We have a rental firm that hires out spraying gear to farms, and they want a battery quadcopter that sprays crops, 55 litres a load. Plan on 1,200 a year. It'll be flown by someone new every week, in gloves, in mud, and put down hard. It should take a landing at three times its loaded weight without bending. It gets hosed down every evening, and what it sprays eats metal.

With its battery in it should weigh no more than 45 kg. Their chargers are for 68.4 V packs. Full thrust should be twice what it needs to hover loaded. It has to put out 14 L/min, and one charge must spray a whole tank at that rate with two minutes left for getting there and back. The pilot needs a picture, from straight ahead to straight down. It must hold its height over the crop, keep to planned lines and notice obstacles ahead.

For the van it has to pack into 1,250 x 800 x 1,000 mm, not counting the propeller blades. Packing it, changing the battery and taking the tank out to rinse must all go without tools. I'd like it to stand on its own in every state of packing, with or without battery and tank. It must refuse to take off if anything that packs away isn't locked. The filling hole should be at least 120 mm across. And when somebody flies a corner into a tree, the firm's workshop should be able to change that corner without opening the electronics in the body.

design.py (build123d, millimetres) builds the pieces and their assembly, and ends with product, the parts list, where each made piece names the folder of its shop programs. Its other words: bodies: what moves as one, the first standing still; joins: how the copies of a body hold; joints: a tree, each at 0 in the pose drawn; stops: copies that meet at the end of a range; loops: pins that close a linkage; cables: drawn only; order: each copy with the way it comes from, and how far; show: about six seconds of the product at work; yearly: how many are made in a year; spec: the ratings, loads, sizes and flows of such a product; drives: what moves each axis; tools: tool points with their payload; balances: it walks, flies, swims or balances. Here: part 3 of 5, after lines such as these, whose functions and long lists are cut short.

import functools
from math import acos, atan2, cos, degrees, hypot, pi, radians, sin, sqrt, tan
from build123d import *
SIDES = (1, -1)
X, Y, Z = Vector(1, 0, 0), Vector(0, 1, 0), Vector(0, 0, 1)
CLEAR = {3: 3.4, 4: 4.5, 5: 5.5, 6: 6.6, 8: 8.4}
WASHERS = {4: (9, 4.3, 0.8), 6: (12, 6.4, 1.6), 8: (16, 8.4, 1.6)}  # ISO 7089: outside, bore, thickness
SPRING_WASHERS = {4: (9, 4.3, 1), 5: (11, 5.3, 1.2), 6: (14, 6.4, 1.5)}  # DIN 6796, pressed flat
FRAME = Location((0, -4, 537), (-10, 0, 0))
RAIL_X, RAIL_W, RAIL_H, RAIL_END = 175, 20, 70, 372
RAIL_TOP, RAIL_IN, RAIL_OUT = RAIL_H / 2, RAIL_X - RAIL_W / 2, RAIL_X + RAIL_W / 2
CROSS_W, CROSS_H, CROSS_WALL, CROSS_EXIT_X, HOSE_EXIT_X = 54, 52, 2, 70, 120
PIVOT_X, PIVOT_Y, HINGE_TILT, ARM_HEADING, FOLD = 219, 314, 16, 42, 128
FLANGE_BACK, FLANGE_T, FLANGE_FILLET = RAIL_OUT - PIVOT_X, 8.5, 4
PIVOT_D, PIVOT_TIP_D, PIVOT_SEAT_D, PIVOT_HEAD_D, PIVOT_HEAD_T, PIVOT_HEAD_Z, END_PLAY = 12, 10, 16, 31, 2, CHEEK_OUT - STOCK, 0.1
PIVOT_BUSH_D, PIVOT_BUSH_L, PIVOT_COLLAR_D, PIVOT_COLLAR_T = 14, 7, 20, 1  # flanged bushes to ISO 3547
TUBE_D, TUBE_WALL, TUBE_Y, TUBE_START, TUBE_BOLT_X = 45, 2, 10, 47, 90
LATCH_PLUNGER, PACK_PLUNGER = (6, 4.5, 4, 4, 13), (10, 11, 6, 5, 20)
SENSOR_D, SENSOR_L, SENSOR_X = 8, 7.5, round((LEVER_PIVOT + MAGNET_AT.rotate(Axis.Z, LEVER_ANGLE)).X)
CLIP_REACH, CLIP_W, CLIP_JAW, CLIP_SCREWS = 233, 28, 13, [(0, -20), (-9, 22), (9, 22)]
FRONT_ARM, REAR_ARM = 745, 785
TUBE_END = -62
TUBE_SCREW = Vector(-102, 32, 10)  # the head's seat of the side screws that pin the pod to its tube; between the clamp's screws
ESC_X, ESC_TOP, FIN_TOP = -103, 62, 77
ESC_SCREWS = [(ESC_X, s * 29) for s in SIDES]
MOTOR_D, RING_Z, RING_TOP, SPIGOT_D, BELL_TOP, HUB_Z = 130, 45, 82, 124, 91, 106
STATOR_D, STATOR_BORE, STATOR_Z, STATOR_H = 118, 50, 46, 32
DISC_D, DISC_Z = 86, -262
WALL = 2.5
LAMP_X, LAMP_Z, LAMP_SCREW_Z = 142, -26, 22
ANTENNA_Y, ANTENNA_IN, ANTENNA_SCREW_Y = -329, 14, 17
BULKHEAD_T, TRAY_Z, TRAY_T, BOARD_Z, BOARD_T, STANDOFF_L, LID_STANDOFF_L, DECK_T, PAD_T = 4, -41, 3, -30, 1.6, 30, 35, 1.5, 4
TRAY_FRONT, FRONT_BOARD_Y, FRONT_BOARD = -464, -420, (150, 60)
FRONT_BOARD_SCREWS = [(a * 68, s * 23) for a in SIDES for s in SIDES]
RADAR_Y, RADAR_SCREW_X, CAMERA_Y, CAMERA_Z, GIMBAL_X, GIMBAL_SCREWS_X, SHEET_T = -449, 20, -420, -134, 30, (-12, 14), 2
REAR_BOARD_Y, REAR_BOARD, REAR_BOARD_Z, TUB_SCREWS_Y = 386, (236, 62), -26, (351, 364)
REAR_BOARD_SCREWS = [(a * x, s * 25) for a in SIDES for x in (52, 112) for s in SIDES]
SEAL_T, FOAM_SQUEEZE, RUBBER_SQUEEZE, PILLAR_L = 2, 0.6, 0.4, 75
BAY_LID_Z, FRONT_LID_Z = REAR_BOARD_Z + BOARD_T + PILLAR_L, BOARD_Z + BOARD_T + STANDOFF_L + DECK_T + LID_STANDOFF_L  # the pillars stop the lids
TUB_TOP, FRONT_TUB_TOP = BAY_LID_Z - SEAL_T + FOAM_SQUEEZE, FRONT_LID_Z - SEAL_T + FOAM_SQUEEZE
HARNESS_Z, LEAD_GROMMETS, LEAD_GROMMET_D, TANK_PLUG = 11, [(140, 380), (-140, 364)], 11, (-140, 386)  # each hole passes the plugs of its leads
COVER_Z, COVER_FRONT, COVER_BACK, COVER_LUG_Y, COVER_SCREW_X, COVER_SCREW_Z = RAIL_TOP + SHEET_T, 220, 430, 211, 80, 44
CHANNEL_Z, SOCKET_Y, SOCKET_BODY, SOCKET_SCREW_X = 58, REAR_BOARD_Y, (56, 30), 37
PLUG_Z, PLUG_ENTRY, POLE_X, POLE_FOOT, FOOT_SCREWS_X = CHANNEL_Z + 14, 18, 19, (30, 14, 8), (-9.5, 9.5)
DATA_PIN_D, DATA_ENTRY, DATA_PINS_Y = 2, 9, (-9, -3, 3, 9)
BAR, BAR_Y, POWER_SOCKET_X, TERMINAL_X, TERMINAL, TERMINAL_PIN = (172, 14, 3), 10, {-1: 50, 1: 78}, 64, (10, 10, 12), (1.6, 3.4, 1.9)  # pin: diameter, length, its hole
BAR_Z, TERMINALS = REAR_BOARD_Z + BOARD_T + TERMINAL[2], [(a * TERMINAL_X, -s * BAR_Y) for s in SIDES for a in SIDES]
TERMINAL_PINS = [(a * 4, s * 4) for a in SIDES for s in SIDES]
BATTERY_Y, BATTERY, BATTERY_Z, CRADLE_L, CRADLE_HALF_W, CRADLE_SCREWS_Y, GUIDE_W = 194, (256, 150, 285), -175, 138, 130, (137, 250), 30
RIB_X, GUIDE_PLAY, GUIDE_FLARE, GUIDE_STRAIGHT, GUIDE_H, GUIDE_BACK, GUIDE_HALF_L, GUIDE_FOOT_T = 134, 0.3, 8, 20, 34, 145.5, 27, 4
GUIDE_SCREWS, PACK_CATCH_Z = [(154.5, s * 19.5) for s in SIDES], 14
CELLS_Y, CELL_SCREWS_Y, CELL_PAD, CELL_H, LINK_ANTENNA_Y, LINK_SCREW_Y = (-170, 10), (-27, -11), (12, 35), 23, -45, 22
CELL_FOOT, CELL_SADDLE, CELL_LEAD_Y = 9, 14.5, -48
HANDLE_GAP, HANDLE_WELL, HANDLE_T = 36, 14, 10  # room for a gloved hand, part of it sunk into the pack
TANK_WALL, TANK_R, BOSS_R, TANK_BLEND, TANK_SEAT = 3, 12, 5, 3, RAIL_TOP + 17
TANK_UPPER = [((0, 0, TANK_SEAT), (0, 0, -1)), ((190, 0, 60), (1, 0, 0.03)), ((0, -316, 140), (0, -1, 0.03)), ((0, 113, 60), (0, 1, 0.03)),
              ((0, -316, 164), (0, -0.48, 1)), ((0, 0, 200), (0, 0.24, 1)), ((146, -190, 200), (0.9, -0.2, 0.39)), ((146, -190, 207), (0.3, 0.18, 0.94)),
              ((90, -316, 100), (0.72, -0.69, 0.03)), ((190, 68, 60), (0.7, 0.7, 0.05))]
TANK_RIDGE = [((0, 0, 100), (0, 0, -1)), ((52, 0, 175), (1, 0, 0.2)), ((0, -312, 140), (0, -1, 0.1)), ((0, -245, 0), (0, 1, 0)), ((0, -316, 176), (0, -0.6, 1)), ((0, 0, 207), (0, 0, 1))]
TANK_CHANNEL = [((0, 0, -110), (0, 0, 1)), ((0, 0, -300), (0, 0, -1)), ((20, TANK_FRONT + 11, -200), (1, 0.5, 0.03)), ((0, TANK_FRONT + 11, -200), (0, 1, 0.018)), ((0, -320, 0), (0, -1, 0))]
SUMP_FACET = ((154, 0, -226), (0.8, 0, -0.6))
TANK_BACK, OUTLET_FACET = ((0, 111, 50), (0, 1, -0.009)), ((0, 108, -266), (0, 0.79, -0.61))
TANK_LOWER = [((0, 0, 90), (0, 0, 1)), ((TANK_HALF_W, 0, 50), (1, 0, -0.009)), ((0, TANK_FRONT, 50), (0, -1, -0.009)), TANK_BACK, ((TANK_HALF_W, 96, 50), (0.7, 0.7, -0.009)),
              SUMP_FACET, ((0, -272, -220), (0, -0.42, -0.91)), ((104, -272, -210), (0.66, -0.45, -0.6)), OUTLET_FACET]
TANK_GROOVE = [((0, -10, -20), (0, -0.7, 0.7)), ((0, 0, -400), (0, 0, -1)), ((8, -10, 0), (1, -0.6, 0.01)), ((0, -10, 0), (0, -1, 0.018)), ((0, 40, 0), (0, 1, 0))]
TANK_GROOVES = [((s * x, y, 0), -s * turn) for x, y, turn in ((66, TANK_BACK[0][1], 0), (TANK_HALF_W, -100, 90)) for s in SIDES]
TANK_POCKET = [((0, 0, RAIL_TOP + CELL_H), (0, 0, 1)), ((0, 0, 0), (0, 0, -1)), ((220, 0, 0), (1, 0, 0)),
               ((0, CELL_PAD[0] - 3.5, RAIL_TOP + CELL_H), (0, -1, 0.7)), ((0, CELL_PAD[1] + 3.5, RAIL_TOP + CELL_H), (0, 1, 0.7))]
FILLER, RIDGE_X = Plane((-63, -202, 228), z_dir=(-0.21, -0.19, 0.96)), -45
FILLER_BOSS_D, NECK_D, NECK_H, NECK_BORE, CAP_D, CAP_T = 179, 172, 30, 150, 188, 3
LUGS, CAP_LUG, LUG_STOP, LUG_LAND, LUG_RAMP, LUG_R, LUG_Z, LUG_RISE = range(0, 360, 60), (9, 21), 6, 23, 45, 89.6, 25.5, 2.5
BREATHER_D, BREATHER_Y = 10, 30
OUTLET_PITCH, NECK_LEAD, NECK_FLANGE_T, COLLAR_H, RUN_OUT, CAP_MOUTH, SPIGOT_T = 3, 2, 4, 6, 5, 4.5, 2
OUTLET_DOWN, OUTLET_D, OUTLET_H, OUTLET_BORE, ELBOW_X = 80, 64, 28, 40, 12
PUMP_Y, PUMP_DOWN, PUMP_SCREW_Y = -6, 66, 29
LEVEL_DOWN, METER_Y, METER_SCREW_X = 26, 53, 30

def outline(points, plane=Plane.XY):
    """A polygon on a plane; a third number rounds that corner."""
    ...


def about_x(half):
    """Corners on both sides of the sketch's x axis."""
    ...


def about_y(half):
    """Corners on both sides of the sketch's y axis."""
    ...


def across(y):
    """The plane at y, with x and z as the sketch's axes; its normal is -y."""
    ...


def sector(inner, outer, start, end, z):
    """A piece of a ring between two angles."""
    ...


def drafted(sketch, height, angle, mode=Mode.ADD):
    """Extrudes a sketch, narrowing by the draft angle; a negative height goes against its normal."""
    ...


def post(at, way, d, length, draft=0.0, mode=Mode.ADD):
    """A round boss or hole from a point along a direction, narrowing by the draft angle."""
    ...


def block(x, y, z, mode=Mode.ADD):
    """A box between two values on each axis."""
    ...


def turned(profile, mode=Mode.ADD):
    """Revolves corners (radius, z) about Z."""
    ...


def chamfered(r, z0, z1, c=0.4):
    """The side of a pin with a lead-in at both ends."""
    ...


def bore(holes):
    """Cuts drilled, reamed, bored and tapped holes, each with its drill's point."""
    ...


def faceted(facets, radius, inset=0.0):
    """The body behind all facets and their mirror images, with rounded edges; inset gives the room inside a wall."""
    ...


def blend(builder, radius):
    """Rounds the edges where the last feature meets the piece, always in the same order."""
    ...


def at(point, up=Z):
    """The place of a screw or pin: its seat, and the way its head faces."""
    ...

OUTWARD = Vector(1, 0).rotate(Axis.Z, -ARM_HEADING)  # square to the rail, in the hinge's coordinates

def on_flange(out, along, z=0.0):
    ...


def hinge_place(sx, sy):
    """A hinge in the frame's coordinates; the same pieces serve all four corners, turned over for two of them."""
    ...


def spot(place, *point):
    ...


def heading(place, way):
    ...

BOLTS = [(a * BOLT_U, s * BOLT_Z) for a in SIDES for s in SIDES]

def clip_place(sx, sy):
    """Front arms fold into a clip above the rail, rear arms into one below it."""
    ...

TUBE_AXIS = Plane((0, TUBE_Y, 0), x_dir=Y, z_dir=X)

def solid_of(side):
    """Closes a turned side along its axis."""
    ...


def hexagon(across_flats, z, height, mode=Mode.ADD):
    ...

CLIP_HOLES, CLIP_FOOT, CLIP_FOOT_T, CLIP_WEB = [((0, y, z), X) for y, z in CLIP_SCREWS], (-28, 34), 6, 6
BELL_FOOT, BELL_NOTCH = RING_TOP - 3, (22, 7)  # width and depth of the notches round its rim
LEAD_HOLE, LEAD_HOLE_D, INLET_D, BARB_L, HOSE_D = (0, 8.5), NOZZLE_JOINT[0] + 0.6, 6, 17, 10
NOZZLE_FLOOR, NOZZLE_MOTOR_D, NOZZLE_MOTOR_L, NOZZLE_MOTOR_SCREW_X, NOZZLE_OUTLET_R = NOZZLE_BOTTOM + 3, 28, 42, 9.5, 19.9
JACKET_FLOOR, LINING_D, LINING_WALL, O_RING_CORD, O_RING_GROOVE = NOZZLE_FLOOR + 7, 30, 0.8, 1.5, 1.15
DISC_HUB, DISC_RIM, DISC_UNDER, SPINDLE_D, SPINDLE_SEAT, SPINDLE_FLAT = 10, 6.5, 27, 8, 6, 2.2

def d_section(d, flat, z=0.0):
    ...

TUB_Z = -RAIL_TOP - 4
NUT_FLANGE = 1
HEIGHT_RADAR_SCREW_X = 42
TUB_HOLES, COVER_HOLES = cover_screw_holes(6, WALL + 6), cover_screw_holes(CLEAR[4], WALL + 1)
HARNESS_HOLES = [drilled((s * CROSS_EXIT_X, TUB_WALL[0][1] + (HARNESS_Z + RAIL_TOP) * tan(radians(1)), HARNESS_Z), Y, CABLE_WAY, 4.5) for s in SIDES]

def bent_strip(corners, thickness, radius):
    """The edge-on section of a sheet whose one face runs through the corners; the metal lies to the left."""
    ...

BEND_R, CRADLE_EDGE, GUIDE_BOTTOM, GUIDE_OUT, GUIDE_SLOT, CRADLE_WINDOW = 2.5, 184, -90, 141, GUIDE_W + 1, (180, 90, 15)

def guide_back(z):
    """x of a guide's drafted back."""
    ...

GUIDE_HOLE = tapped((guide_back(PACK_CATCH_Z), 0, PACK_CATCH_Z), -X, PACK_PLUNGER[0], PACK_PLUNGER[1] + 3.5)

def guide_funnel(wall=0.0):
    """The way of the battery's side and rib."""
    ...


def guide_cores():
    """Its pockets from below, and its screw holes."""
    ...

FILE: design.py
def guide_pin():
    """The core of the plunger's hole."""
    with BuildPart() as pin:
        post((GUIDE_BACK, 0, PACK_CATCH_Z), -X, GUIDE_HOLE["d"] - 0.3, GUIDE_BACK - RIB_X, 0.6)
    return pin.part


def guide_moulding():
    """A funnel that finds the battery's rib from 8 mm off, and holds its plug over the socket"""
    with BuildPart() as guide:
        drafted(outline(about_x([(CRADLE_HALF_W - 4, GUIDE_HALF_L), (GUIDE_BACK, GUIDE_HALF_L)])), GUIDE_H, 1)
        for x, y in GUIDE_SCREWS:
            drafted(outline([(GUIDE_BACK - 2, y - 7), (x + 7, y - 7, 5), (x + 7, y + 7, 5), (GUIDE_BACK - 2, y + 7)]), GUIDE_FOOT_T, 1)
        for room in (guide_funnel(), guide_cores(), guide_pin()):
            add(room, mode=Mode.SUBTRACT)
        drafted(outline(about_x([(RIB_X + 3.5, 4.5), (GUIDE_BACK - 3.5, 4.5)]), Plane.XY.offset(GUIDE_H)), PACK_CATCH_Z + 7.5 - GUIDE_H, 1, Mode.SUBTRACT)
    return guide.part


def make_battery_guide():
    with BuildPart() as guide:
        add(guide_moulding())
        bore([GUIDE_HOLE])
    return guide.part


GIMBAL_W, GIMBAL_T, GIMBAL_BEND, GIMBAL_START, GIMBAL_END, GIMBAL_SCREW_Z = 28, 4, 5, -20, CAMERA_Z - 16, 8


def make_camera_bracket():
    with BuildPart() as bracket:
        section = bent_strip([(GIMBAL_START, TRAY_Z - GIMBAL_T), (GIMBAL_X, TRAY_Z - GIMBAL_T), (GIMBAL_X, GIMBAL_END)], GIMBAL_T, GIMBAL_BEND)
        extrude(Plane.XZ * section, GIMBAL_W / 2, both=True)
        for x in GIMBAL_SCREWS_X:
            post((x, 0, TRAY_Z), -Z, CLEAR[3], GIMBAL_T, mode=Mode.SUBTRACT)
        for s in SIDES:
            post((GIMBAL_X, 0, CAMERA_Z + s * GIMBAL_SCREW_Z), X, CLEAR[3], GIMBAL_T, mode=Mode.SUBTRACT)
    return bracket.part


def plate_plan(size, screws, d=3.2):
    with BuildSketch() as plan:
        RectangleRounded(*size, 4)
        with Locations(*screws):
            Circle(d / 2, mode=Mode.SUBTRACT)
    return plan.sketch


def make_front_board():
    with BuildPart() as board:
        extrude(plate_plan(FRONT_BOARD, FRONT_BOARD_SCREWS), BOARD_T)
    return board.part


def make_distribution_board():
    """It takes 20 A from the bus bars through four soldered terminals; the motors' current passes it by"""
    with BuildPart() as board:
        with BuildSketch():
            add(plate_plan(REAR_BOARD, REAR_BOARD_SCREWS))
            with Locations(*TERMINALS), Locations(*TERMINAL_PINS):
                Circle(TERMINAL_PIN[2] / 2, mode=Mode.SUBTRACT)
        extrude(amount=BOARD_T)
    return board.part


BAR_SCREWS = {6: [POLE_X + x for x in FOOT_SCREWS_X], 5: [s * x for s in SIDES for x in POWER_SOCKET_X.values()], 4: [s * TERMINAL_X for s in SIDES]}


def bus_bar_plan():
    with BuildSketch() as plan:
        RectangleRounded(*BAR[:2], 3)
        for size, row in BAR_SCREWS.items():
            with Locations(*[(x, 0) for x in row]):
                Circle(CLEAR[size] / 2, mode=Mode.SUBTRACT)
    return plan.sketch


def make_bus_bar():
    """Joins a blade of the battery's socket to the four motor sockets, metal on metal; each half carries 115 A in a hover and 290 A at most in 42 mm2"""
    with BuildPart() as bar:
        extrude(bus_bar_plan(), BAR[2])
    return bar.part


def make_deck():
    """Carries flight controller and receiver above the front board"""
    with BuildPart() as deck:
        extrude(plate_plan(FRONT_BOARD, FRONT_BOARD_SCREWS, CLEAR[3]), DECK_T)
    return deck.part


DAMPER = (120, 40)


def make_damper():
    with BuildPart() as pad:
        with BuildSketch():
            RectangleRounded(*DAMPER, 4)
        extrude(amount=PAD_T)
    return pad.part

# ---------------------------------------------------------------- tank

def facet_place(facet, down, y=0.0, s=1):
    """A place on a sloping facet of the sump, so far down from its upper edge; Z points out of the tank, X runs level."""
    (px, py, pz), (nx, ny, nz) = facet
    normal = Vector(s * nx, ny, nz)
    level = Z.cross(normal).normalized()
    return Plane(Vector(s * px, py + y, pz) + level.cross(normal).normalized() * down, x_dir=level * s, z_dir=normal).location


PUMP_PLACES = [facet_place(SUMP_FACET, PUMP_DOWN, PUMP_Y, s) for s in SIDES]
LEVEL_PLACE, OUTLET = facet_place(OUTLET_FACET, LEVEL_DOWN), facet_place(OUTLET_FACET, OUTLET_DOWN)
TANK_BOSSES = [place * Pos(0, s * PUMP_SCREW_Y, 0) for place in PUMP_PLACES for s in SIDES] + [LEVEL_PLACE * Pos(s * METER_SCREW_X, 0, 0) for s in SIDES]
BOSS_H, BOSS_INSERT = 10, (4, 6)
TANK_BOSS = [(0, 0), (11, 0), (10.9, 2.5), (5.7, 2.5, 1), (5.5, BOSS_H), (2.5, BOSS_H), (2.4, 2), (0, 2)]


def make_tank_boss():
    """Spin-welded onto the tank's wall, which so stays whole under the liquid"""
    with BuildPart() as boss:
        turned(TANK_BOSS)
    return boss.part


@functools.cache
def tank_body(wall=0.0):
    """The closed tank; with a wall, the room inside it, which takes 55 L with 5 % of air above."""
    with BuildPart() as boss:
        post(FILLER.origin + Z * 45, -Z, FILLER_BOSS_D - 2 * wall, 140 - wall, -2)
        split(bisect_by=FILLER.offset(-wall), keep=Keep.BOTTOM)
        fillet(boss.faces().sort_by(Axis.Z)[-1].edges(), BOSS_R - wall)
    with BuildPart() as tank:
        add(faceted(TANK_UPPER, TANK_R, wall))
        for y in CELLS_Y:
            add(faceted(TANK_POCKET, TANK_R / 3, -wall).translate(y * Y), mode=Mode.SUBTRACT)
            blend(tank, BOSS_R - wall)
        for lobe in (faceted(TANK_RIDGE, TANK_R / 2, wall).translate((RIDGE_X, 0, 0)), boss.part, faceted(TANK_LOWER, TANK_R + 2, wall)):
            add(lobe)
            blend(tank, TANK_BLEND + wall)
        for facets, place, turn in ((TANK_CHANNEL, (0, 0, 0), 0), *((TANK_GROOVE, *groove) for groove in TANK_GROOVES)):
            add(faceted(facets, TANK_R / 3, -wall).rotate(Axis.Z, turn).translate(place), mode=Mode.SUBTRACT)
            blend(tank, TANK_R / 2 - wall)
    return tank.part


def make_tank():
    with BuildPart() as tank:
        add(tank_body())
        add(tank_body(TANK_WALL), mode=Mode.SUBTRACT)
        post(FILLER.offset(TANK_WALL + 2).origin, -FILLER.z_dir, NECK_BORE + 2 * SPIGOT_T, 2 * TANK_WALL + 3, mode=Mode.SUBTRACT)
        post(spot(OUTLET, 0, 0, 1), heading(OUTLET, -Z), OUTLET_BORE + 2 * SPIGOT_T, TANK_WALL + 2, mode=Mode.SUBTRACT)
    return tank.part


def neck_spigot(opening):
    """It stands in the tank's opening while the neck is spin-welded."""
    return [(opening / 2, 0), (opening / 2 + 0.1, -TANK_WALL), (opening / 2 + SPIGOT_T - 0.3, -TANK_WALL), (opening / 2 + SPIGOT_T - 0.1, 0)]


FILLER_NECK_BORE = [(NECK_D / 2 - 3, NECK_H), (NECK_D / 2 - 3.4, NECK_FLANGE_T, 0.5), (NECK_BORE / 2 + 0.1, NECK_FLANGE_T)]


def make_filler_neck():
    """Each lug has a ramp that draws the cap down on its seal, a level land and a stop. The flange carries the strainer."""
    r = NECK_D / 2
    foot, top = (Vector(r, 0, z).rotate(Axis.Z, angle) for angle, z in ((LUG_LAND, LUG_Z), (LUG_RAMP, LUG_Z + LUG_RISE)))
    with BuildPart() as lug:
        drafted(sector(r - 1.5, LUG_R, LUG_STOP, LUG_RAMP, NECK_H), LUG_Z - NECK_H, 1)
        split(bisect_by=Plane(foot, z_dir=X.rotate(Axis.Z, LUG_LAND).cross(top - foot)), keep=Keep.TOP)
        drafted(sector(r - 1.5, LUG_R, LUG_STOP, CAP_LUG[0], NECK_H), LUG_Z - NECK_H - 4, 1)
    with BuildPart() as neck:
        turned([*neck_spigot(NECK_BORE), (r - 0.4, 0), (r, NECK_H), *FILLER_NECK_BORE])
        with PolarLocations(0, len(LUGS)):
            add(lug.part)
    return neck.part


def outlet_neck_moulding():
    """A neck on its welding flange, with stock on the thread."""
    r = OUTLET_D / 2
    with BuildPart() as neck:
        turned([*neck_spigot(OUTLET_BORE), (r + 0.7, 0), (r + 0.3, OUTLET_H), (r - 4, OUTLET_H), (r - 4.3, NECK_FLANGE_T, 1.5), (OUTLET_BORE / 2 + 0.1, NECK_FLANGE_T)])
    return neck.part


OUTLET_NECK_SIDE = [(OUTLET_D / 2 - NECK_LEAD, OUTLET_H), (OUTLET_D / 2, OUTLET_H - NECK_LEAD), (OUTLET_D / 2, COLLAR_H), (OUTLET_D / 2 + 1, COLLAR_H)]


def make_outlet_neck():
    """Spin-welded to the tank; thread 64 x 3"""
    with BuildPart() as neck:
        add(outlet_neck_moulding())
        turned([*OUTLET_NECK_SIDE, (OUTLET_D / 2 + 1, OUTLET_H)], Mode.SUBTRACT)
    return neck.part


CAP_SEAT, CAP_RIM, CAP_SPIGOT_R = NECK_H + SEAL_T - FOAM_SQUEEZE, 9.5, 80
FILLER_ROOM = [(LUG_R + 1.4, CAP_RIM), (LUG_R + 1.1, CAP_SEAT), (CAP_SPIGOT_R, CAP_SEAT), (CAP_SPIGOT_R - 0.1, CAP_SEAT - 5), (CAP_SPIGOT_R - 1.9, CAP_SEAT - 5), (CAP_SPIGOT_R - 2, CAP_SEAT),
               (64, CAP_SEAT + 11), (58, CAP_SEAT + 11), (53, CAP_SEAT + 1), (0, CAP_SEAT + 1)]


def cap_windows():
    """Outside the seal, one over each lug"""
    with BuildPart() as windows:
        for angle in LUGS:
            drafted(sector(NECK_D / 2 + 0.1, LUG_R + 1.7, angle + CAP_LUG[0] - 0.5, angle + CAP_LUG[1] + 0.5, CAP_SEAT + CAP_T), LUG_Z - CAP_SEAT - CAP_T, 1)
    return windows.part


def make_filler_cap():
    """A bayonet that opens in an eighth of a turn; the squeezed seal holds its lugs on their lands."""
    r, top = CAP_D / 2, CAP_SEAT + CAP_T
    with BuildPart() as cap:
        turned([*FILLER_ROOM, (0, top + 1), (51, top + 1), (56, top + 11, 2), (65, top + 11, 2), (79, top), (r - 0.6, top, 2.5), (r, CAP_RIM)])
        with BuildPart(mode=Mode.PRIVATE) as grips:
            with BuildSketch(Plane.XY.offset(top - 1)) as ribs:
                with PolarLocations(76, 6, 45):
                    Rectangle(32, 3.6)
                Rectangle(110, 3.6, rotation=25)
            drafted(ribs.sketch, 18, 1.5)
            turned([(0, top - 1), (r - 1, top - 1), (r - 4, top + 16), (70, top + 16), (60, top + 10), (0, top + 12)], Mode.INTERSECT)
            turned([(0, CAP_RIM), *FILLER_ROOM], Mode.SUBTRACT)
        add(grips.part)
        with BuildSketch(Plane.XY.offset(CAP_RIM), mode=Mode.PRIVATE) as flutes:
            with PolarLocations(r, 6, 45):
                Rectangle(4, 4.4)
        drafted(flutes.sketch, top - 3 - CAP_RIM, 1.2)
        for angle in LUGS:
            drafted(sector(NECK_D / 2 + 0.4, LUG_R + 2.5, angle + CAP_LUG[0], angle + CAP_LUG[1], LUG_Z), -3.5, 2)
        add(cap_windows(), mode=Mode.SUBTRACT)
        post((0, BREATHER_Y, CAP_SEAT), Z, BREATHER_D + 0.1, CAP_T + 2, 0.6, Mode.SUBTRACT)
    return cap.part


def ring(outer, inner, thick):
    with BuildPart() as washer:
        with BuildSketch():
            Circle(outer / 2)
            Circle(inner / 2, mode=Mode.SUBTRACT)
        extrude(amount=thick)
    return washer.part


CORED, CAP_STEP = 4, 1.5  # the union nut's bore is moulded so much under its thread; the step that is left centres the port plate
PLATE_D, PLATE_T, PLATE_BOSS_D, PLATE_LIP_D = OUTLET_D - CORED - 0.6, 3, 52, 48.6
FILLER_SEAL, OUTLET_SEAL = (NECK_D, 2 * CAP_SPIGOT_R - 0.6), (PLATE_D, PLATE_LIP_D - 0.4)


def make_filler_seal():
    return ring(*FILLER_SEAL, SEAL_T)


def make_outlet_seal():
    return ring(*OUTLET_SEAL, SEAL_T)


OUTLET_CAP_H, OUTLET_FLOOR, ELBOW_D = 22, 4, 12
PORT_Z = -PLATE_T - OUTLET_FLOOR - 0.5
PLATE_WELL = [(0, PORT_Z + OUTLET_FLOOR), (PLATE_LIP_D / 2 - 1.5, PORT_Z + OUTLET_FLOOR), (PLATE_LIP_D / 2 - 1.3, 3)]


def make_port_plate():
    """Carries an elbow for each pump, and stays as their hoses lie while the union nut turns"""
    r, boss, lip = PLATE_D / 2, PLATE_BOSS_D / 2, PLATE_LIP_D / 2
    with BuildPart() as plate:
        turned([*PLATE_WELL, (lip - 0.1, 3), (lip, 0), (r, 0), (r - 0.1, -PLATE_T), (boss, -PLATE_T), (boss - 0.1, PORT_Z), (0, PORT_Z)])
        for s in SIDES:
            post((s * ELBOW_X, 0, PORT_Z), Z, ELBOW_D + 0.3, OUTLET_FLOOR, 0.6, Mode.SUBTRACT)
    return plate.part


def outlet_room(cored):
    with BuildPart() as room:
        post((0, 0, 0), Z, OUTLET_D - CORED, OUTLET_CAP_H, -0.6)
        post((0, 0, 0), -Z, PLATE_BOSS_D + 0.7, OUTLET_FLOOR, 0.6)
        if not cored:
            post((0, 0, CAP_STEP), Z, OUTLET_D, OUTLET_CAP_H)
            post((0, 0, OUTLET_CAP_H), -Z, OUTLET_D + 0.6, CAP_MOUTH)
    return room.part


def make_outlet_cap(cored=False):
    """A union nut, thread 64 x 3"""
    with BuildPart() as cap:
        post((0, 0, OUTLET_CAP_H), -Z, OUTLET_D + 6, OUTLET_CAP_H + OUTLET_FLOOR, 0.8)
        with BuildSketch(Plane.XY.offset(OUTLET_CAP_H)) as grips:
            with PolarLocations(OUTLET_D / 2 + 3.5, 8):
                Rectangle(5, 3)
        drafted(grips.sketch, -OUTLET_CAP_H, 1)
        add(outlet_room(cored), mode=Mode.SUBTRACT)
    return cap.part


# ---------------------------------------------------------------- bought parts

HEADS = {"Cap screw": {3: (5.5, 3, 2.5), 4: (7, 4, 3), 5: (8.5, 5, 4), 8: (13, 8, 6)},  # ISO 4762: head, its height, key
         "Button screw": {3: (5.7, 1.65, 2), 4: (7.6, 2.2, 2.5), 5: (9.5, 2.75, 3), 6: (10.5, 3.3, 4), 8: (14, 4.4, 5)},  # ISO 7380
         "Tapping screw": {2.9: (5.5, 2.4, 2), 3.5: (6.6, 2.9, 2.5)}}
NUTS = {3: (5.5, 2.4, 4), 4: (7, 3.2, 5), 5: (8, 4.7, 6.5), 8: (13, 6.8, 9.2)}  # ISO 10511 for M3 and M4, ISO 7040 for M5 and M8: flats, hexagon, height


def make_screw(kind, d, length):
    head, high, key = HEADS[kind][d]
    crown = [(head / 2, 0.9 * high), (0.45 * head, high)] if kind == "Cap screw" else [(head / 2, 0.15 * high), (0.42 * head, 0.6 * high), (0.7 * key, high)]
    tip = [(0.1 * d, -length), (d / 2, 0.8 * d - length)] if kind == "Tapping screw" else [(0.38 * d, -length), (d / 2, 0.12 * d - length)]
    with BuildPart() as screw:
        turned(solid_of([*tip, (d / 2, 0), (head / 2, 0), *crown]))
        hexagon(key, high, -0.55 * high, Mode.SUBTRACT)
    return screw.part


def make_lock_nut(d):
    flats, body, high = NUTS[d]
    with BuildPart() as nut:
        hexagon(flats, 0, body)
        post((0, 0, body), Z, 0.94 * flats, high - body, 15)
        post((0, 0, 0), Z, d, high, mode=Mode.SUBTRACT)
    return nut.part


def make_insert(d=3, length=5):
    with BuildPart() as insert:
        turned([(d / 2, -length), (d / 2 + 0.5, -length), (d / 2 + 0.5, 0), (d / 2, 0)])
    return insert.part


def make_rivet_nut():
    """Closed at its far end and sealed under its head; drawn before it is upset"""
    with BuildPart() as nut:
        turned([(0, -13), (3, -13), (3, 0), (4.5, 0), (4.5, NUT_FLANGE), (2, NUT_FLANGE), (2, -11), (0, -11)])
    return nut.part


STANDOFF_STUD, STANDOFF_HOLE = 8, 12


def make_standoff(length):
    with BuildPart() as standoff:
        hexagon(5, 0, length)
        post((0, 0, 0), -Z, 3, STANDOFF_STUD)
        post((0, 0, length), -Z, 3, STANDOFF_HOLE, mode=Mode.SUBTRACT)
    return standoff.part


def make_e_clip():
    with BuildPart() as clip:
        add(ring(11, 5, 0.7))
        extrude(outline(about_x([(0, 2.05), (2, 2.05), (6, 3.2)])), 0.7, mode=Mode.SUBTRACT)
    return clip.part


def make_slug(d, length):
    with BuildPart() as slug:
        post((0, 0, 0), Z, d, length)
    return slug.part


def make_bush(hole, panel):
    """Lines a hole that cables pass; its slit skirt snaps behind the panel."""
    r, catch = hole / 2, -panel - 0.1
    with BuildPart() as bush:
        turned([(r - 1.2, catch - 1.5), (r - 0.5, catch - 1.5), (r + 0.4, catch), (r - 0.05, catch), (r - 0.05, 0), (r + 1.5, 0), (r + 1.5, 1.2), (r - 1.2, 1.2, 0.8)])
        with BuildSketch(Plane.XY.offset(-0.5)):
            with PolarLocations(r, 6):
                Rectangle(4, 1.2)
        extrude(amount=catch - 1.5, mode=Mode.SUBTRACT)
    return bush.part


def make_grommet(hole, panel, passage):
    """A rubber grommet, drawn a little larger than its hole and tighter than its panel."""
    r, lip = hole / 2 + 0.4, 1.3
    with BuildPart() as grommet:
        turned([(passage / 2, -panel - lip), (r, -panel - lip), (r + 1, 0.1 - panel), (r, 0.1 - panel), (r, -0.1), (r + 2.2, -0.1), (r + 2.2, lip, 0.8), (passage / 2, lip)])
    return grommet.part


def make_bung(hole, length, passage):
    """A slit rubber bung that is laid round a lead once its plug has passed the hole."""
    with BuildPart() as bung:
        turned([(passage / 2, -length), (hole / 2 - 0.2, -length), (hole / 2 + 0.3, 1 - length), (hole / 2 + 0.3, 0), (passage / 2, 0)])
    return bung.part


def make_lead_joint(d, length):
    """A keyed, sealed plug in its socket."""
    with BuildPart() as joint:
        turned(solid_of([(0.3 * d, 0), (d / 2, 0.2 * length), (d / 2, 0.48 * length), (0.42 * d, 0.5 * length), (d / 2, 0.52 * length), (d / 2, 0.8 * length), (0.3 * d, length)]))
    return joint.part


def make_breather():
    """Lets air in as the pumps draw, and no liquid out."""
    with BuildPart() as valve:
        add(make_bush(BREATHER_D, CAP_T))
        block((-6, 6), (-0.75, 0.75), (1.1, 3))
        turned([(0, 3), (7, 3), (6, 4.2), (0, 4.6)])
    return valve.part


def make_arm_tube(end):
    """Drilled for the holder's screws, the latch's sensor, and the side screws of a left and of a right pod."""
    with BuildPart() as tube:
        add(ring(TUBE_D, TUBE_D - 2 * TUBE_WALL, ARMS[f"{end} left"][2] + TUBE_END - TUBE_START))
        post((0, -TUBE_D, TUBE_BOLT_X - TUBE_START), Y, 4.2, 2 * TUBE_D, mode=Mode.SUBTRACT)
        post((0, 0, SENSOR_X - TUBE_START), X, SENSOR_D + 0.1, TUBE_D, mode=Mode.SUBTRACT)
        for name in (f"{end} left", f"{end} right"):
            pod = (HINGES[name] * TUBE_AXIS.offset(TUBE_START).location).inverse() * PODS[name]
            post(spot(pod, *TUBE_SCREW), heading(pod, -Y), 5.2, 2 * TUBE_SCREW.Y, mode=Mode.SUBTRACT)
    return tube.part


def make_pivot_bush():
    with BuildPart() as bush:
        r, foot = PIVOT_BUSH_D / 2, PIVOT_COLLAR_T - PIVOT_BUSH_L
        turned([(PIVOT_D / 2, foot), (r - 0.3, foot), (r, foot + 0.6), (r, 0), (PIVOT_COLLAR_D / 2, 0), (PIVOT_COLLAR_D / 2, PIVOT_COLLAR_T), (PIVOT_D / 2, PIVOT_COLLAR_T)])
    return bush.part


def make_plunger(thread, length, pin, stroke, knob):
    with BuildPart() as body:
        hexagon(thread + 2, 0, 3)
        post((0, 0, 0), -Z, thread, length)
        post((0, 0, 3), Z, thread, stroke - 1)
        post((0, 0, -length), Z, pin + 0.1, length + stroke, mode=Mode.SUBTRACT)
        post((0, 0, 0), Z, pin - 0.9, stroke + 2, mode=Mode.SUBTRACT)
    return body.part


def make_plunger_pin(thread, length, pin, stroke, knob):
    """Its pin with the knob, sprung out; a shoulder ends the stroke."""
    r, tip, top = pin / 2, -length - stroke, stroke + 2
    with BuildPart() as plunger:
        turned(solid_of([(r - 1, tip), (r, tip + 1), (r, 0), (r - 0.5, 0), (r - 0.5, top), (thread / 2 + 0.2, top), (thread / 2 + 0.2, 3.5), (0.4 * knob, 3.5),
                         (0.4 * knob, top - 1), (knob / 2, top + 1), (knob / 2, top + 3, 1)]))
    return plunger.part


def make_stator():
    """36 wound teeth on a spoked hub"""
    with BuildPart() as stator:
        with BuildSketch(Plane.XY.offset(STATOR_Z)):
            Circle(STATOR_D / 2)
            with PolarLocations(STATOR_D / 2, 36):
                Rectangle(5, 2, mode=Mode.SUBTRACT)
            with PolarLocations(33.5, 6):
                Circle(5, mode=Mode.SUBTRACT)
            Circle(STATOR_BORE / 2, mode=Mode.SUBTRACT)
        extrude(amount=STATOR_H)
        turned([(41, STATOR_Z - 4, 3), (55, STATOR_Z - 4, 3), (55, STATOR_Z + STATOR_H + 4, 3), (41, STATOR_Z + STATOR_H + 4, 3)])
    return stator.part


def make_magnet_ring():
    with BuildPart() as rotor:
        turned([(STATOR_D / 2 + 0.6, RING_Z), (MOTOR_D / 2, RING_Z), (MOTOR_D / 2, RING_TOP), (SPIGOT_D / 2, RING_TOP), (SPIGOT_D / 2, BELL_FOOT - 0.5), (STATOR_D / 2 + 0.6, BELL_FOOT - 0.5)])
    return rotor.part


def make_case(size, radius, holes=(), down=False):
    """A sealed module that stands on z = 0, or hangs from it; holes: x, y, thread, depth in that face."""
    way = -1 if down else 1
    with BuildPart() as case:
        with BuildSketch():
            RectangleRounded(*size[:2], radius)
        extrude(amount=way * size[2])
        fillet(case.faces().sort_by(Axis.Z)[-1 if way > 0 else 0].edges(), radius / 2)
        for x, y, d, depth in holes:
            post((x, y, 0), way * Z, d, depth, mode=Mode.SUBTRACT)
    return case.part


ESC_HOLES, ESC, ESC_PLUG_L, ESC_POLE = [(x - ESC_X, y, 4, 8) for x, y in ESC_SCREWS], (44, 68, 33), 10, (24, 37)
RADAR_HOLES = [(s * RADAR_SCREW_X, 0, 3, 8) for s in SIDES]
LAMP_SCREWS = [(0, s * LAMP_SCREW_Z, 3, 7) for s in SIDES]
LAMP_T, LENS_Z = 9, 16


def make_motor_controller():
    """Its two power sockets differ in size, so that the plugs can't change places."""
    with BuildPart() as controller:
        add(make_case(ESC, 8, ESC_HOLES, down=True))
        for s, d in zip(SIDES, (10, 11.5)):
            mouth = (ESC[0] / 2 + ESC_PLUG_L, s * ESC_POLE[0], ESC_POLE[1] - ESC_TOP)
            post(mouth, -X, d, ESC_PLUG_L + 4)
            post(mouth, -X, d - 2, ESC_PLUG_L, mode=Mode.SUBTRACT)
    return controller.part


def make_obstacle_radar():
    with BuildPart() as radar:
        add(make_case((62, 26, 63), 6, RADAR_HOLES, down=True))
        for z in range(-54, -9, 9):
            block((-33, 33), (-8, 8), (z - 2, z + 2))
    return radar.part


def make_lens():
    with BuildPart() as lens:
        turned([(0, 0), (8.5, 0), (8.5, 1.5), (6, 4, 4), (0, 5)])
    return lens.part


def make_footed(size, radius, screw, foot=3, shift=0.0):
    """A module on a foot, with a screw hole at each end of x."""
    with BuildPart() as module:
        with BuildSketch():
            SlotCenterToCenter(2 * screw, 14)
        extrude(amount=foot)
        with Locations((0, shift, 0)):
            add(make_case(size, radius))
        for s in SIDES:
            post((s * screw, 0, 0), Z, CLEAR[4], foot, mode=Mode.SUBTRACT)
    return module.part


def make_level_sensor():
    """It reaches down between its two bosses to the tank's wall."""
    with BuildPart() as sensor:
        add(make_footed((32, 20, 6), 3, METER_SCREW_X))
        add(make_case((32, 20, BOSS_H - 0.3), 3, down=True))
    return sensor.part


def make_load_cell():
    """Its saddle stands 4.5 proud of the rail, so that the tank leans on the cell's live end and never on the frame."""
    with BuildPart() as cell:
        extrude(outline([(-35, 0), (-3, 0), (-3, 3), (CELL_PAD[1], 3), (CELL_PAD[1], 12), (-4, 12), (-4, CELL_FOOT), (-35, CELL_FOOT)], Plane.YZ), 9, both=True)
        extrude(outline(about_y([(CELL_SADDLE, 6), (CELL_SADDLE, CELL_H - 8), (9, CELL_H)]), across(CELL_PAD[1])), CELL_PAD[1] - CELL_PAD[0])
        post((-9, 4, 7.5), X, 6, 18, mode=Mode.SUBTRACT)
        for y in CELL_SCREWS_Y:
            post((0, y, 0), Z, CLEAR[4], CELL_FOOT, mode=Mode.SUBTRACT)
    return cell.part


POLE_Z, POLE, SOCKET_DROP = BAR_Z + BAR[2], (5, 24), 24
MOTOR_SOCKET, MOTOR_SOCKET_HOLES = (14, 34, 14), [(0, s * BAR_Y, 5, 10) for s in SIDES]


def make_socket_blade():
    """Its tapped foot stands on one bus bar, and its stem is cut away over the other."""
    top, half, (wide, deep, high) = PLUG_Z + PLUG_ENTRY - POLE_Z, POLE[1] / 2, POLE_FOOT
    near, far = deep / 2 - BAR_Y, -deep / 2 - BAR_Y
    with BuildPart() as blade:
        extrude(outline([(far, 0), (near, 0), (near, 12), (half, 27), (half, top), (-half, top), (-half, 27), (far, 12)], Plane.YZ), POLE[0] / 2, both=True)
        chamfer(blade.faces().sort_by(Axis.Z)[-1].edges(), 1.5)
        block((-wide / 2, wide / 2), (far, near), (0, high))
        for x in FOOT_SCREWS_X:
            post((x, -BAR_Y, 0), Z, 6, high, mode=Mode.SUBTRACT)
    return blade.part


def make_data_pin():
    """It mates after the blades: the pack then sees that it is seated, switches on, and reports on the CAN bus."""
    with BuildPart() as pin:
        turned(solid_of(chamfered(DATA_PIN_D / 2, -SOCKET_DROP - 3, PLUG_Z + DATA_ENTRY - BAY_LID_Z, 0.6)))
        post((0, 0, -SOCKET_DROP / 2), Z, 2 * DATA_PIN_D, 3)  # a collar, moulded in
    return pin.part


def make_motor_socket():
    """It bridges both bus bars; a key lets the plug in one way round."""
    with BuildPart() as socket:
        add(make_case(MOTOR_SOCKET, 3, MOTOR_SOCKET_HOLES))
        block((-2, 2), (1, 3), (MOTOR_SOCKET[2] - 6, MOTOR_SOCKET[2]), Mode.SUBTRACT)
    return socket.part


TERMINAL_THREAD = 9


def make_board_terminal():
    with BuildPart() as terminal:
        Box(*TERMINAL, align=(Align.CENTER, Align.CENTER, Align.MIN))
        for x, y in TERMINAL_PINS:
            post((x, y, 0), -Z, *TERMINAL_PIN[:2])
        post((0, 0, TERMINAL[2]), -Z, 4, TERMINAL_THREAD, mode=Mode.SUBTRACT)
    return terminal.part


def make_battery():
    """A ramp on each rib pushes the plunger back, which then drops into the rib's hole."""
    top, side, rib_end = BATTERY_Z + BATTERY[2], BATTERY[0] / 2, GUIDE_BOTTOM + 5
    with BuildPart() as pack:
        with Locations((0, BATTERY_Y, BATTERY_Z)):
            add(make_case(BATTERY, 14))
        block((-95, 95), (0, 300), (BATTERY_Z, BATTERY_Z + 7), Mode.SUBTRACT)
        extrude(outline(about_y([(side, rib_end), (RIB_X, rib_end + 14), (RIB_X, top - 12)]), across(BATTERY_Y)), GUIDE_W / 2, both=True)
        extrude(outline([(255, PLUG_Z), (SOCKET_Y + 22, PLUG_Z), (SOCKET_Y + 22, 97, 6), (255, top - 2)], Plane.YZ), 43, both=True)
        grip = top - HANDLE_WELL + HANDLE_GAP
        block((-54, 54), (BATTERY_Y - 50, BATTERY_Y + 50), (top - HANDLE_WELL, top), Mode.SUBTRACT)
        extrude(outline(about_y([(52, grip, 5), (56, top - 1), (72, top - 1), (64, grip + HANDLE_T, 10)]), across(BATTERY_Y)), 11, both=True)
        for s in SIDES:
            post((s * RIB_X, BATTERY_Y, COVER_Z + PACK_CATCH_Z), -s * X, PACK_PLUNGER[2] + 0.8, PACK_PLUNGER[3] + 0.5, mode=Mode.SUBTRACT)
        with BuildSketch(Plane.XY.offset(PLUG_Z), mode=Mode.PRIVATE) as slots:
            with Locations(*[(s * POLE_X, SOCKET_Y) for s in SIDES]):
                Rectangle(POLE[0], POLE[1] + 2)
        extrude(slots.sketch, PLUG_ENTRY + 2, mode=Mode.SUBTRACT)
        drafted(offset(slots.sketch, 2, kind=Kind.INTERSECTION, mode=Mode.PRIVATE), 3.4, 30, Mode.SUBTRACT)
        for y in DATA_PINS_Y:
            post((0, SOCKET_Y + y, PLUG_Z), Z, DATA_PIN_D, DATA_ENTRY + 2, mode=Mode.SUBTRACT)
            post((0, SOCKET_Y + y, PLUG_Z), Z, DATA_PIN_D + 2.4, 2.5, 30, Mode.SUBTRACT)
    return pack.part


SOCKET_HOLES = [(s * SOCKET_SCREW_X, 0, 4, 9) for s in SIDES]


def make_battery_socket():
    """It hangs under the lid, at z = 0; its flange presses the gasket, and its top stays clear of the seated pack."""
    rim = TUB_TOP - BAY_LID_Z
    with BuildPart() as socket:
        block((-43, 43), (-19, 19), (rim - 4, rim))
        with BuildSketch(Plane.XY.offset(-SOCKET_DROP)):
            RectangleRounded(*SOCKET_BODY, 3)
        extrude(amount=SOCKET_DROP + PLUG_Z - 1.5 - BAY_LID_Z)
        for x, y, d, depth in SOCKET_HOLES:
            post((x, y, 0), -Z, 7, depth + 2)
            post((x, y, 0), -Z, d, depth, mode=Mode.SUBTRACT)
        with Locations(*[(s * POLE_X, 0, POLE_Z - BAY_LID_Z) for s in SIDES]):
            add(make_socket_blade(), mode=Mode.SUBTRACT)
        with Locations(*[(0, y, 0) for y in DATA_PINS_Y]):
            add(make_data_pin(), mode=Mode.SUBTRACT)
    return socket.part


TANK_SOCKET_THREAD, TANK_PLUG_L = 9, 34


def make_tank_socket():
    with BuildPart() as socket:
        hexagon(15, 0, 4)
        post((0, 0, 0), -Z, 10, TANK_SOCKET_THREAD)
        post((0, 0, 4), Z, 11, 9)
    return socket.part


def make_tank_plug():
    with BuildPart() as plug:
        turned([(5.5, 4), (7.5, 4), (7.5, 20), (6, 22), (4, TANK_PLUG_L), (0, TANK_PLUG_L), (0, 13), (5.5, 13)])
    return plug.part


def make_gimbal_motor():
    with BuildPart() as motor:
        post((GIMBAL_X, 0, 0), -X, 28, 7)
        post((GIMBAL_X - 7, 0, 0), X, 6.1, 5, mode=Mode.SUBTRACT)
        for s in SIDES:
            post((GIMBAL_X, 0, s * GIMBAL_SCREW_Z), -X, 3, 5.5, mode=Mode.SUBTRACT)
    return motor.part


def make_camera():
    with BuildPart() as camera:
        Box(32, 30, 28)
        fillet(camera.edges(), 5)
        post((0, -14, 0), -Y, 20, 9, 5)
        post((15, 0, 0), X, 28, GIMBAL_X - 22.2)
        post((15, 0, 0), X, 6, GIMBAL_X - 17.2)
    return camera.part


def make_nozzle_motor():
    with BuildPart() as motor:
        turned([(0, 20), (SPINDLE_D / 2 + 0.05, 20), (SPINDLE_D / 2 + 0.05, 0), (NOZZLE_MOTOR_D / 2, 0), (NOZZLE_MOTOR_D / 2, NOZZLE_MOTOR_L), (0, NOZZLE_MOTOR_L)])
        for s in SIDES:
            post((s * NOZZLE_MOTOR_SCREW_X, 0, 0), Z, 3, 7, mode=Mode.SUBTRACT)
    return motor.part


DISC_SEAT = DISC_Z + DISC_HUB - NOZZLE_FLOOR
SPINDLE_END = DISC_SEAT - DISC_HUB - 7


def make_nozzle_spindle():
    with BuildPart() as spindle:
        turned(solid_of([(2, SPINDLE_END), (2, DISC_SEAT), (SPINDLE_D / 2, DISC_SEAT), (SPINDLE_D / 2, 19.9)]))
        extrude(d_section(SPINDLE_SEAT, SPINDLE_FLAT, DISC_SEAT), 0.1 - DISC_HUB)
    return spindle.part


METER, METER_PORTS, STUB_L, COUPLING_SEAT, COUPLING_L, NIPPLE_L = (46, 40, 30), [(s * 12, 15) for s in SIDES], 16, 22, 32, 20


def make_flow_meter():
    """Each channel has a solenoid valve. It opens with its pump, so the tank's head drives the air out through the nozzle; shut, it keeps the tank from running out."""
    with BuildPart() as meter:
        add(make_footed(METER, 5, METER_SCREW_X))
        for x, z in METER_PORTS:
            post((x, -6, METER[2] - 3), Z, 20, 27)
            post((x, 0, z), Y, HOSE_D, METER[1] / 2 + STUB_L)
            post((x, -METER[1] / 2, z), Y, HOSE_D - 2, METER[1] + STUB_L, mode=Mode.SUBTRACT)
            post((x, -METER[1] / 2, z), Y, HOSE_D, 14, mode=Mode.SUBTRACT)
    return meter.part


def make_hose_coupling():
    with BuildPart() as coupling:
        turned([(HOSE_D / 2, 0), (7.5, 0), (7.5, 3), (9, 3), (9, 17), (10, 18), (10, COUPLING_L), (6, COUPLING_L), (6, 20), (HOSE_D / 2 - 1, 20), (HOSE_D / 2 - 1, 14), (HOSE_D / 2, 14)])
    return coupling.part


def make_hose_nipple():
    """It stays on the tank's hose, and shuts when it is pulled out of its coupling."""
    end = COUPLING_L + NIPPLE_L
    with BuildPart() as nipple:
        turned([(HOSE_D / 2 - 1, 20), (6, 20), (6, COUPLING_L), (8.5, COUPLING_L), (8.5, end - 3), (7.5, end), (HOSE_D / 2, end), (HOSE_D / 2, end - 14), (HOSE_D / 2 - 1, end - 14)])
    return nipple.part


ELBOW_THREAD, ELBOW_AXIS, ELBOW_L, ELBOW_TURN, SUCTION_D = 11, -9.5, 26, 25, 12


def make_elbow():
    """A bulkhead elbow with a groove for its O-ring."""
    with BuildPart() as elbow:
        post((0, 0, 0), -Z, 19, 19)
        post((0, 0, 0), -Z, ELBOW_D + 4, O_RING_GROOVE, mode=Mode.SUBTRACT)
        post((0, 0, ELBOW_THREAD), -Z, ELBOW_D, ELBOW_THREAD + 2)
        post((0, 0, ELBOW_AXIS), X, 17, ELBOW_L)
        post((0, 0, ELBOW_THREAD), -Z, 8, ELBOW_THREAD - ELBOW_AXIS + 3, mode=Mode.SUBTRACT)
        post((0, 0, ELBOW_AXIS), X, 9, ELBOW_L, mode=Mode.SUBTRACT)
        post((ELBOW_L, 0, ELBOW_AXIS), -X, SUCTION_D, 14, mode=Mode.SUBTRACT)
    return elbow.part


def make_o_ring(d, cord):
    with BuildPart() as seal:
        Torus((d + cord) / 2, cord / 2)
    return seal.part


def make_elbow_nut():
    with BuildPart() as nut:
        hexagon(18, 0, 6)
        post((0, 0, 0), Z, ELBOW_D, 6, mode=Mode.SUBTRACT)
    return nut.part


PUMP_AXIS, PUMP_D, PUMP_PORT = 15, 44, 10

def make_pump():
    with BuildPart() as pump:
        block((-8, 8), (-PUMP_SCREW_Y - 7, PUMP_SCREW_Y + 7), (0, 3))
        block((-20, 20), (-20, 20), (0, 8))
        post((-22, 0, PUMP_AXIS), X, PUMP_D, 44)
        post((-4, 0, PUMP_AXIS), X, 36, 20, mode=Mode.SUBTRACT)
        post((-18, 0, PUMP_AXIS), X, 6.1, 14, mode=Mode.SUBTRACT)
        for s, hose in zip(SIDES, (HOSE_D, SUCTION_D)):
            post((22, 0, PUMP_AXIS + s * PUMP_PORT), X, hose + 5, 14)
            post((24, 0, PUMP_AXIS + s * PUMP_PORT), X, hose, 12, mode=Mode.SUBTRACT)
            post((10, 0, PUMP_AXIS + s * PUMP_PORT), X, 8, 26, mode=Mode.SUBTRACT)
            post((0, s * PUMP_SCREW_Y, 0), Z, CLEAR[4], 3, mode=Mode.SUBTRACT)
    return pump.part


def make_impeller():
    with BuildPart() as impeller:
        post((-17.9, 0, PUMP_AXIS), X, 6, 30)
        post((-3.9, 0, PUMP_AXIS), X, 34, 3)
        for angle in range(0, 180, 60):
            add(Solid.make_box(14, 33, 2, Plane((-1, -16.5, -1))).rotate(Axis.X, angle).translate((0, 0, PUMP_AXIS)))
    return impeller.part


def make_strainer(d, depth, rim):
    """A mesh basket that hangs by its rim."""
    with BuildPart() as basket:
        turned([(0, -depth), (0.42 * d, -depth), (d / 2, 0), (rim / 2, 0), (rim / 2, 2), (d / 2 - 1, 2), (0.42 * d - 1, 1 - depth), (0, 1 - depth)])
    return basket.part


def make_outlet_filter():
    """A mesh thimble; its skirt stands between the neck's flange and the cap's seal."""
    seat, foot = NECK_FLANGE_T + 0.1, OUTLET_H - RUBBER_SQUEEZE
    with BuildPart() as thimble:
        turned([(0, -30), (17, -30), (19, seat), (26, seat), (26, foot), (25, foot), (25, seat + 1), (18, seat + 1), (16, -29), (0, -29)])
    return thimble.part


# ---------------------------------------------------------------- assembly: every copy with its place, body and way in

places, bodies, joins, order = {}, {"frame": []}, [], []


def put(piece, spots, way=Z, travel=40, body="frame", steps=order, **more):
    """Adds copies of a piece and their steps; way is in the piece's own coordinates, or None for a copy that goes in with the one before."""
    names = []
    for place in spots if isinstance(spots, list) else [spots]:
        places.setdefault(piece, []).append(place)
        names.append(f"{piece}-{len(places[piece])}")
        bodies.setdefault(body, []).append(names[-1])
        if way is None:
            steps[-1]["put"].append(names[-1])
            continue
        source = [round(v, 5) for v in heading(place, way)]
        if len(names) > 1 and steps[-1].get("from") == source:
            steps[-1]["put"].append(names[-1])
        else:
            steps.append({"put": names[-1:], "from": source, "travel": travel, **more})
    return names if isinstance(spots, list) else names[0]


def screws(kind, d, length, place, seats, up=Z, well=0, **more):
    """Screws whose heads bear on the seats, given in the coordinates of place; well is how deep these lie."""
    size = f"{d}x{length}" if kind == "Tapping screw" else f"M{d}x{length}"
    return put(f"{kind} {size}", [place * at(seat, up) for seat in seats], travel=length + well + 3, **more)


def group(name):
    order.append({"group": name, "steps": []})
    return order[-1]["steps"]


def fit(name, place, way, travel, steps=order):
    steps.append({"put": [f"@{name}"], "from": list(heading(place, way)), "travel": travel})


def axis_of(place, way=Z, point=(0, 0, 0)):
    return {"at": list(spot(place, *point)), "axis": list(heading(place, way))}


def plunger(name, piece, sizes, place, on):
    """An index plunger, whose knob a hand pulls against its spring."""
    body, pin = put(piece, place, travel=sizes[1] + sizes[3] + 3, body=on), put(f"{piece} pin", place, None, body=name)
    joints.append({"name": name, "type": "slide", "on": on, "moves": name, **axis_of(place), "range": [0, sizes[3]], "holds_by": [body, pin]})
    stops.extend({"joint": name, "at": end, "between": [pin, body]} for end in (0, sizes[3]))
    return pin


CAP, BUTTON, TAPPING = HEADS  # each screw in a tapped hole carries a patch of thread locker
joints, loops, stops, drives = [], [], [], []
# name: side, end, length to the motor, hand seen from above (1 anticlockwise), propeller's angle to its arm.
# Neighbours turn against each other, or the craft could not yaw
ARMS = {"front left": (1, -1, FRONT_ARM, -1, 97), "front right": (-1, -1, FRONT_ARM, 1, 88), "rear left": (1, 1, REAR_ARM, 1, 92), "rear right": (-1, 1, REAR_ARM, -1, 92)}
HINGES = {name: FRAME * hinge_place(sx, sy) for name, (sx, sy, *_) in ARMS.items()}
PODS = {name: Plane(spot(HINGES[name], arm[2], TUBE_Y, 0), x_dir=(out := heading(HINGES[name], X)), z_dir=Z - out * out.Z).location for name, arm in ARMS.items()}
STOW_SPLAY, STOW_BLADE = 35, 87
CROSS_PLACES = {sy: FRAME * Location(spot(hinge_place(1, sy), *on_flange(-PIVOT_X, 0)), (HINGE_TILT, 0, 0)) * Rot(90 - 90 * sy, 0, 0) for sy in (-1, 1)}


def stowed(name):
    """Both blades lie back along their arm, splayed away from the body."""
    sx, sy, _, hand, angle = ARMS[name]
    return {f"{name} rotor": hand * (90 - sx * sy * STOW_SPLAY - angle), f"{name} blade 1": hand * STOW_BLADE, f"{name} blade 2": -hand * STOW_BLADE}


# Frame
members = put("Cross member", list(CROSS_PLACES.values()), -X)
for s, side in zip(SIDES, ("left", "right")):
    steps = group(f"{side} rail")
    rail = put("Side rail", FRAME * Pos(s * RAIL_X, 0, 0), steps=steps)
    ways = [HINGES[f"{end} {side}"] * at(on_flange(FLANGE_BACK - RAIL_W, 0), -OUTWARD) for end in ("front", "rear")]
    joins += [[bush, rail, "snap"] for bush in put("Rail bush", ways, travel=10, steps=steps)]
    joins += [[bung, rail, "press"] for bung in put("Cell bung", [FRAME * Pos(s * RAIL_X, y + CELL_LEAD_Y, RAIL_TOP) for y in CELLS_Y], travel=10, steps=steps)]
    fit(f"{side} rail", FRAME, s * X, 40)
for member, place in zip(members, CROSS_PLACES.values()):
    joins += [[bush, member, "snap"] for bush in put("Cable bush", [place * at((s * CROSS_EXIT_X, CROSS_W / 2, 0), Y) for s in SIDES], travel=8)]
joins += [[bush, members[1], "snap"] for bush in put("Hose bush", [CROSS_PLACES[1] * at((s * HOSE_EXIT_X, 0, -CROSS_H / 2), -Z) for s in SIDES], travel=8)]
brackets = {}
for name, hinge in HINGES.items():
    put("Crush sleeve", [hinge * at(on_flange(FLANGE_BACK - RAIL_W, u, z), OUTWARD) for u, z in BOLTS], travel=25)
    brackets[name] = put("Hinge bracket", hinge, OUTWARD)
    put("Washer M6", [hinge * at(on_flange(FLANGE_BACK + FLANGE_T, u, z), OUTWARD) for u, z in BOLTS], travel=10)
    screws(BUTTON, 6, 50, hinge, [on_flange(FLANGE_BACK + FLANGE_T + WASHERS[6][2], u, z) for u, z in BOLTS], OUTWARD)
    joins.append([put("Flange bush", hinge * at(on_flange(FLANGE_BACK + FLANGE_T, 0), OUTWARD), travel=10), brackets[name], "snap"])
for name, (sx, sy, *_) in ARMS.items():
    put("Arm clip", FRAME * clip_place(sx, sy), X)
    put("Washer M4", [FRAME * clip_place(sx, sy) * at((CLIP_FOOT_T, y, z), X) for y, z in CLIP_SCREWS], travel=10)
    screws(CAP, 4, 12, FRAME * clip_place(sx, sy), [(CLIP_FOOT_T + WASHERS[4][2], y, z) for y, z in CLIP_SCREWS], X)
cells = []
for s in SIDES:
    for y in CELLS_Y:
        cells.append(put("Load cell", FRAME * Pos(s * RAIL_X, y, RAIL_TOP)))
        screws(BUTTON, 4, 16, FRAME, [(s * RAIL_X, y + dy, RAIL_TOP + CELL_FOOT) for dy in CELL_SCREWS_Y])
    put("RTK antenna", FRAME * Location((s * RAIL_X, ANTENNA_Y, RAIL_TOP), (0, 0, s * 90)))
    screws(CAP, 4, 10, FRAME, [(s * RAIL_X, ANTENNA_Y + e * ANTENNA_SCREW_Y, RAIL_TOP + 3) for e in SIDES])
    put("Link antenna", FRAME * Location((s * RAIL_X, LINK_ANTENNA_Y, -RAIL_TOP), (180, 0, 90)))
    screws(CAP, 4, 10, FRAME, [(s * RAIL_X, LINK_ANTENNA_Y + e * LINK_SCREW_Y, -RAIL_TOP - 3) for e in SIDES], -Z)
cradle = put("Battery cradle", FRAME * Pos(0, BATTERY_Y, 0), travel=230)
screws(BUTTON, 5, 8, FRAME, [(s * RAIL_X, y, COVER_Z) for s in SIDES for y in CRADLE_SCREWS_Y])
for s in SIDES:
    guide = FRAME * Location((0, BATTERY_Y, COVER_Z), (0, 0, 90 - 90 * s))
    put("Battery guide", guide)
    screws(BUTTON, 4, 16, guide, [(x, y, GUIDE_FOOT_T) for x, y in GUIDE_SCREWS])
    put("Lock nut M4", [guide * at((x, y, -SHEET_T), -Z) for x, y in GUIDE_SCREWS], travel=14)
pack_pin = plunger("battery catch", "Pack plunger", PACK_PLUNGER, guide * at((guide_back(PACK_CATCH_Z - 7), 0, PACK_CATCH_Z), X), "frame")  # on the right side; turned a quarter it rests drawn back, which frees both hands for the pack
meter = FRAME * Location((0, BATTERY_Y + METER_Y, BATTERY_Z - SHEET_T), (180, 0, 0))
flow_meter = put("Flow meter", meter)
couplings = [meter * at((x, COUPLING_SEAT, z), Y) for x, z in METER_PORTS]
joins += [[coupling, flow_meter, "press"] for coupling in put("Hose coupling", couplings, travel=18)]  # its toothed collet grips a stub
screws(CAP, 4, 10, meter, [(s * METER_SCREW_X, 0, 3) for s in SIDES])
put("Lock nut M4", [meter * at((s * METER_SCREW_X, 0, -SHEET_T), -Z) for s in SIDES], travel=10)

# Rear bay, before the legs stand under its screws
rear_board = FRAME * Pos(0, REAR_BOARD_Y, REAR_BOARD_Z)
bars = [FRAME * Location((0, SOCKET_Y - s * BAR_Y, BAR_Z), (0, 0, 90 - 90 * s)) for s in SIDES]  # plus in front, minus behind


def bar_screws(size, length, side, **on):
    """Screws on spring washers, from above or from below, through both bus bars."""
    for bar in bars:
        seats = [Vector(x, 0, BAR[2] * (side > 0)) for x in BAR_SCREWS[size]]
        put(f"Spring washer M{size}", [bar * at(seat, side * Z) for seat in seats], travel=10, **on)
        screws(BUTTON, size, length, bar, [seat + side * SPRING_WASHERS[size][2] * Z for seat in seats], side * Z, **on)


on = {"steps": group("bus")}
put("Battery socket", FRAME * Pos(0, SOCKET_Y, BAY_LID_Z), **on)
put("Socket blade", [bar * Pos(POLE_X, BAR_Y, BAR[2]) for bar in bars], None, **on)
put("Data pin", [FRAME * Pos(0, SOCKET_Y + y, BAY_LID_Z) for y in DATA_PINS_Y], None, **on)
put("Bus bar", bars, -Z, 10, **on)
bar_screws(6, 12, -1, **on)
put("Motor socket", [FRAME * Pos(x, SOCKET_Y, POLE_Z) for x in BAR_SCREWS[5]], travel=10, **on)
bar_screws(5, 12, -1, **on)
on = {"steps": group("power board")}
laminate = put("Distribution board", rear_board, **on)
joins += [[terminal, laminate, "solder"] for terminal in put("Board terminal", [rear_board * Pos(x, y, BOARD_T) for x, y in TERMINALS], travel=10, **on)]
fit("bus", FRAME, Z, 20, on["steps"])
bar_screws(4, 10, 1, **on)
on = {"steps": group("rear bay")}
tray = put("Rear tray", FRAME, **on)
joins += [[insert, tray, "press"] for insert in put("Insert", [rear_board * Pos(x, y, 0) for x, y in REAR_BOARD_SCREWS], travel=10, **on)]  # knurled and set hot
radar = FRAME * Location((0, REAR_BOARD_Y, TUB_Z), (180, 0, 0))
joins += [[insert, tray, "press"] for insert in put("Boss insert", [radar * Pos(s * HEIGHT_RADAR_SCREW_X, 0, 0) for s in SIDES], travel=10, **on)]  # knurled and set hot
put("Height radar", radar, **on)
screws(CAP, 4, 8, radar, [(s * HEIGHT_RADAR_SCREW_X, 0, 3) for s in SIDES], **on)
grommets = put("Harness grommet", [FRAME * at(hole["at"], -Y) for hole in HARNESS_HOLES], travel=8, **on)
grommets += put("Lead grommet", [FRAME * at((x, y, TUB_Z), -Z) for x, y in LEAD_GROMMETS], travel=8, **on)
joins += [[grommet, tray, "snap"] for grommet in grommets]
tank_plug = FRAME * at((*TANK_PLUG, TUB_Z), -Z)
put("Tank socket", tank_plug, travel=12, **on)
fit("power board", FRAME, Z, 90, on["steps"])
put("Pillar", [rear_board * Pos(x, y, BOARD_T) for x, y in REAR_BOARD_SCREWS], travel=90, **on)
nuts = [FRAME * at(Vector(hole["at"]) + Vector(hole["along"]) * (WALL + NUT_FLANGE), -Vector(hole["along"])) for hole in TUB_HOLES]
joins += [[nut, tray, "crimp"] for nut in put("Rivet nut", nuts, travel=16, **on)]  # upset behind the wall
fit("rear bay", FRAME, Y, 60)
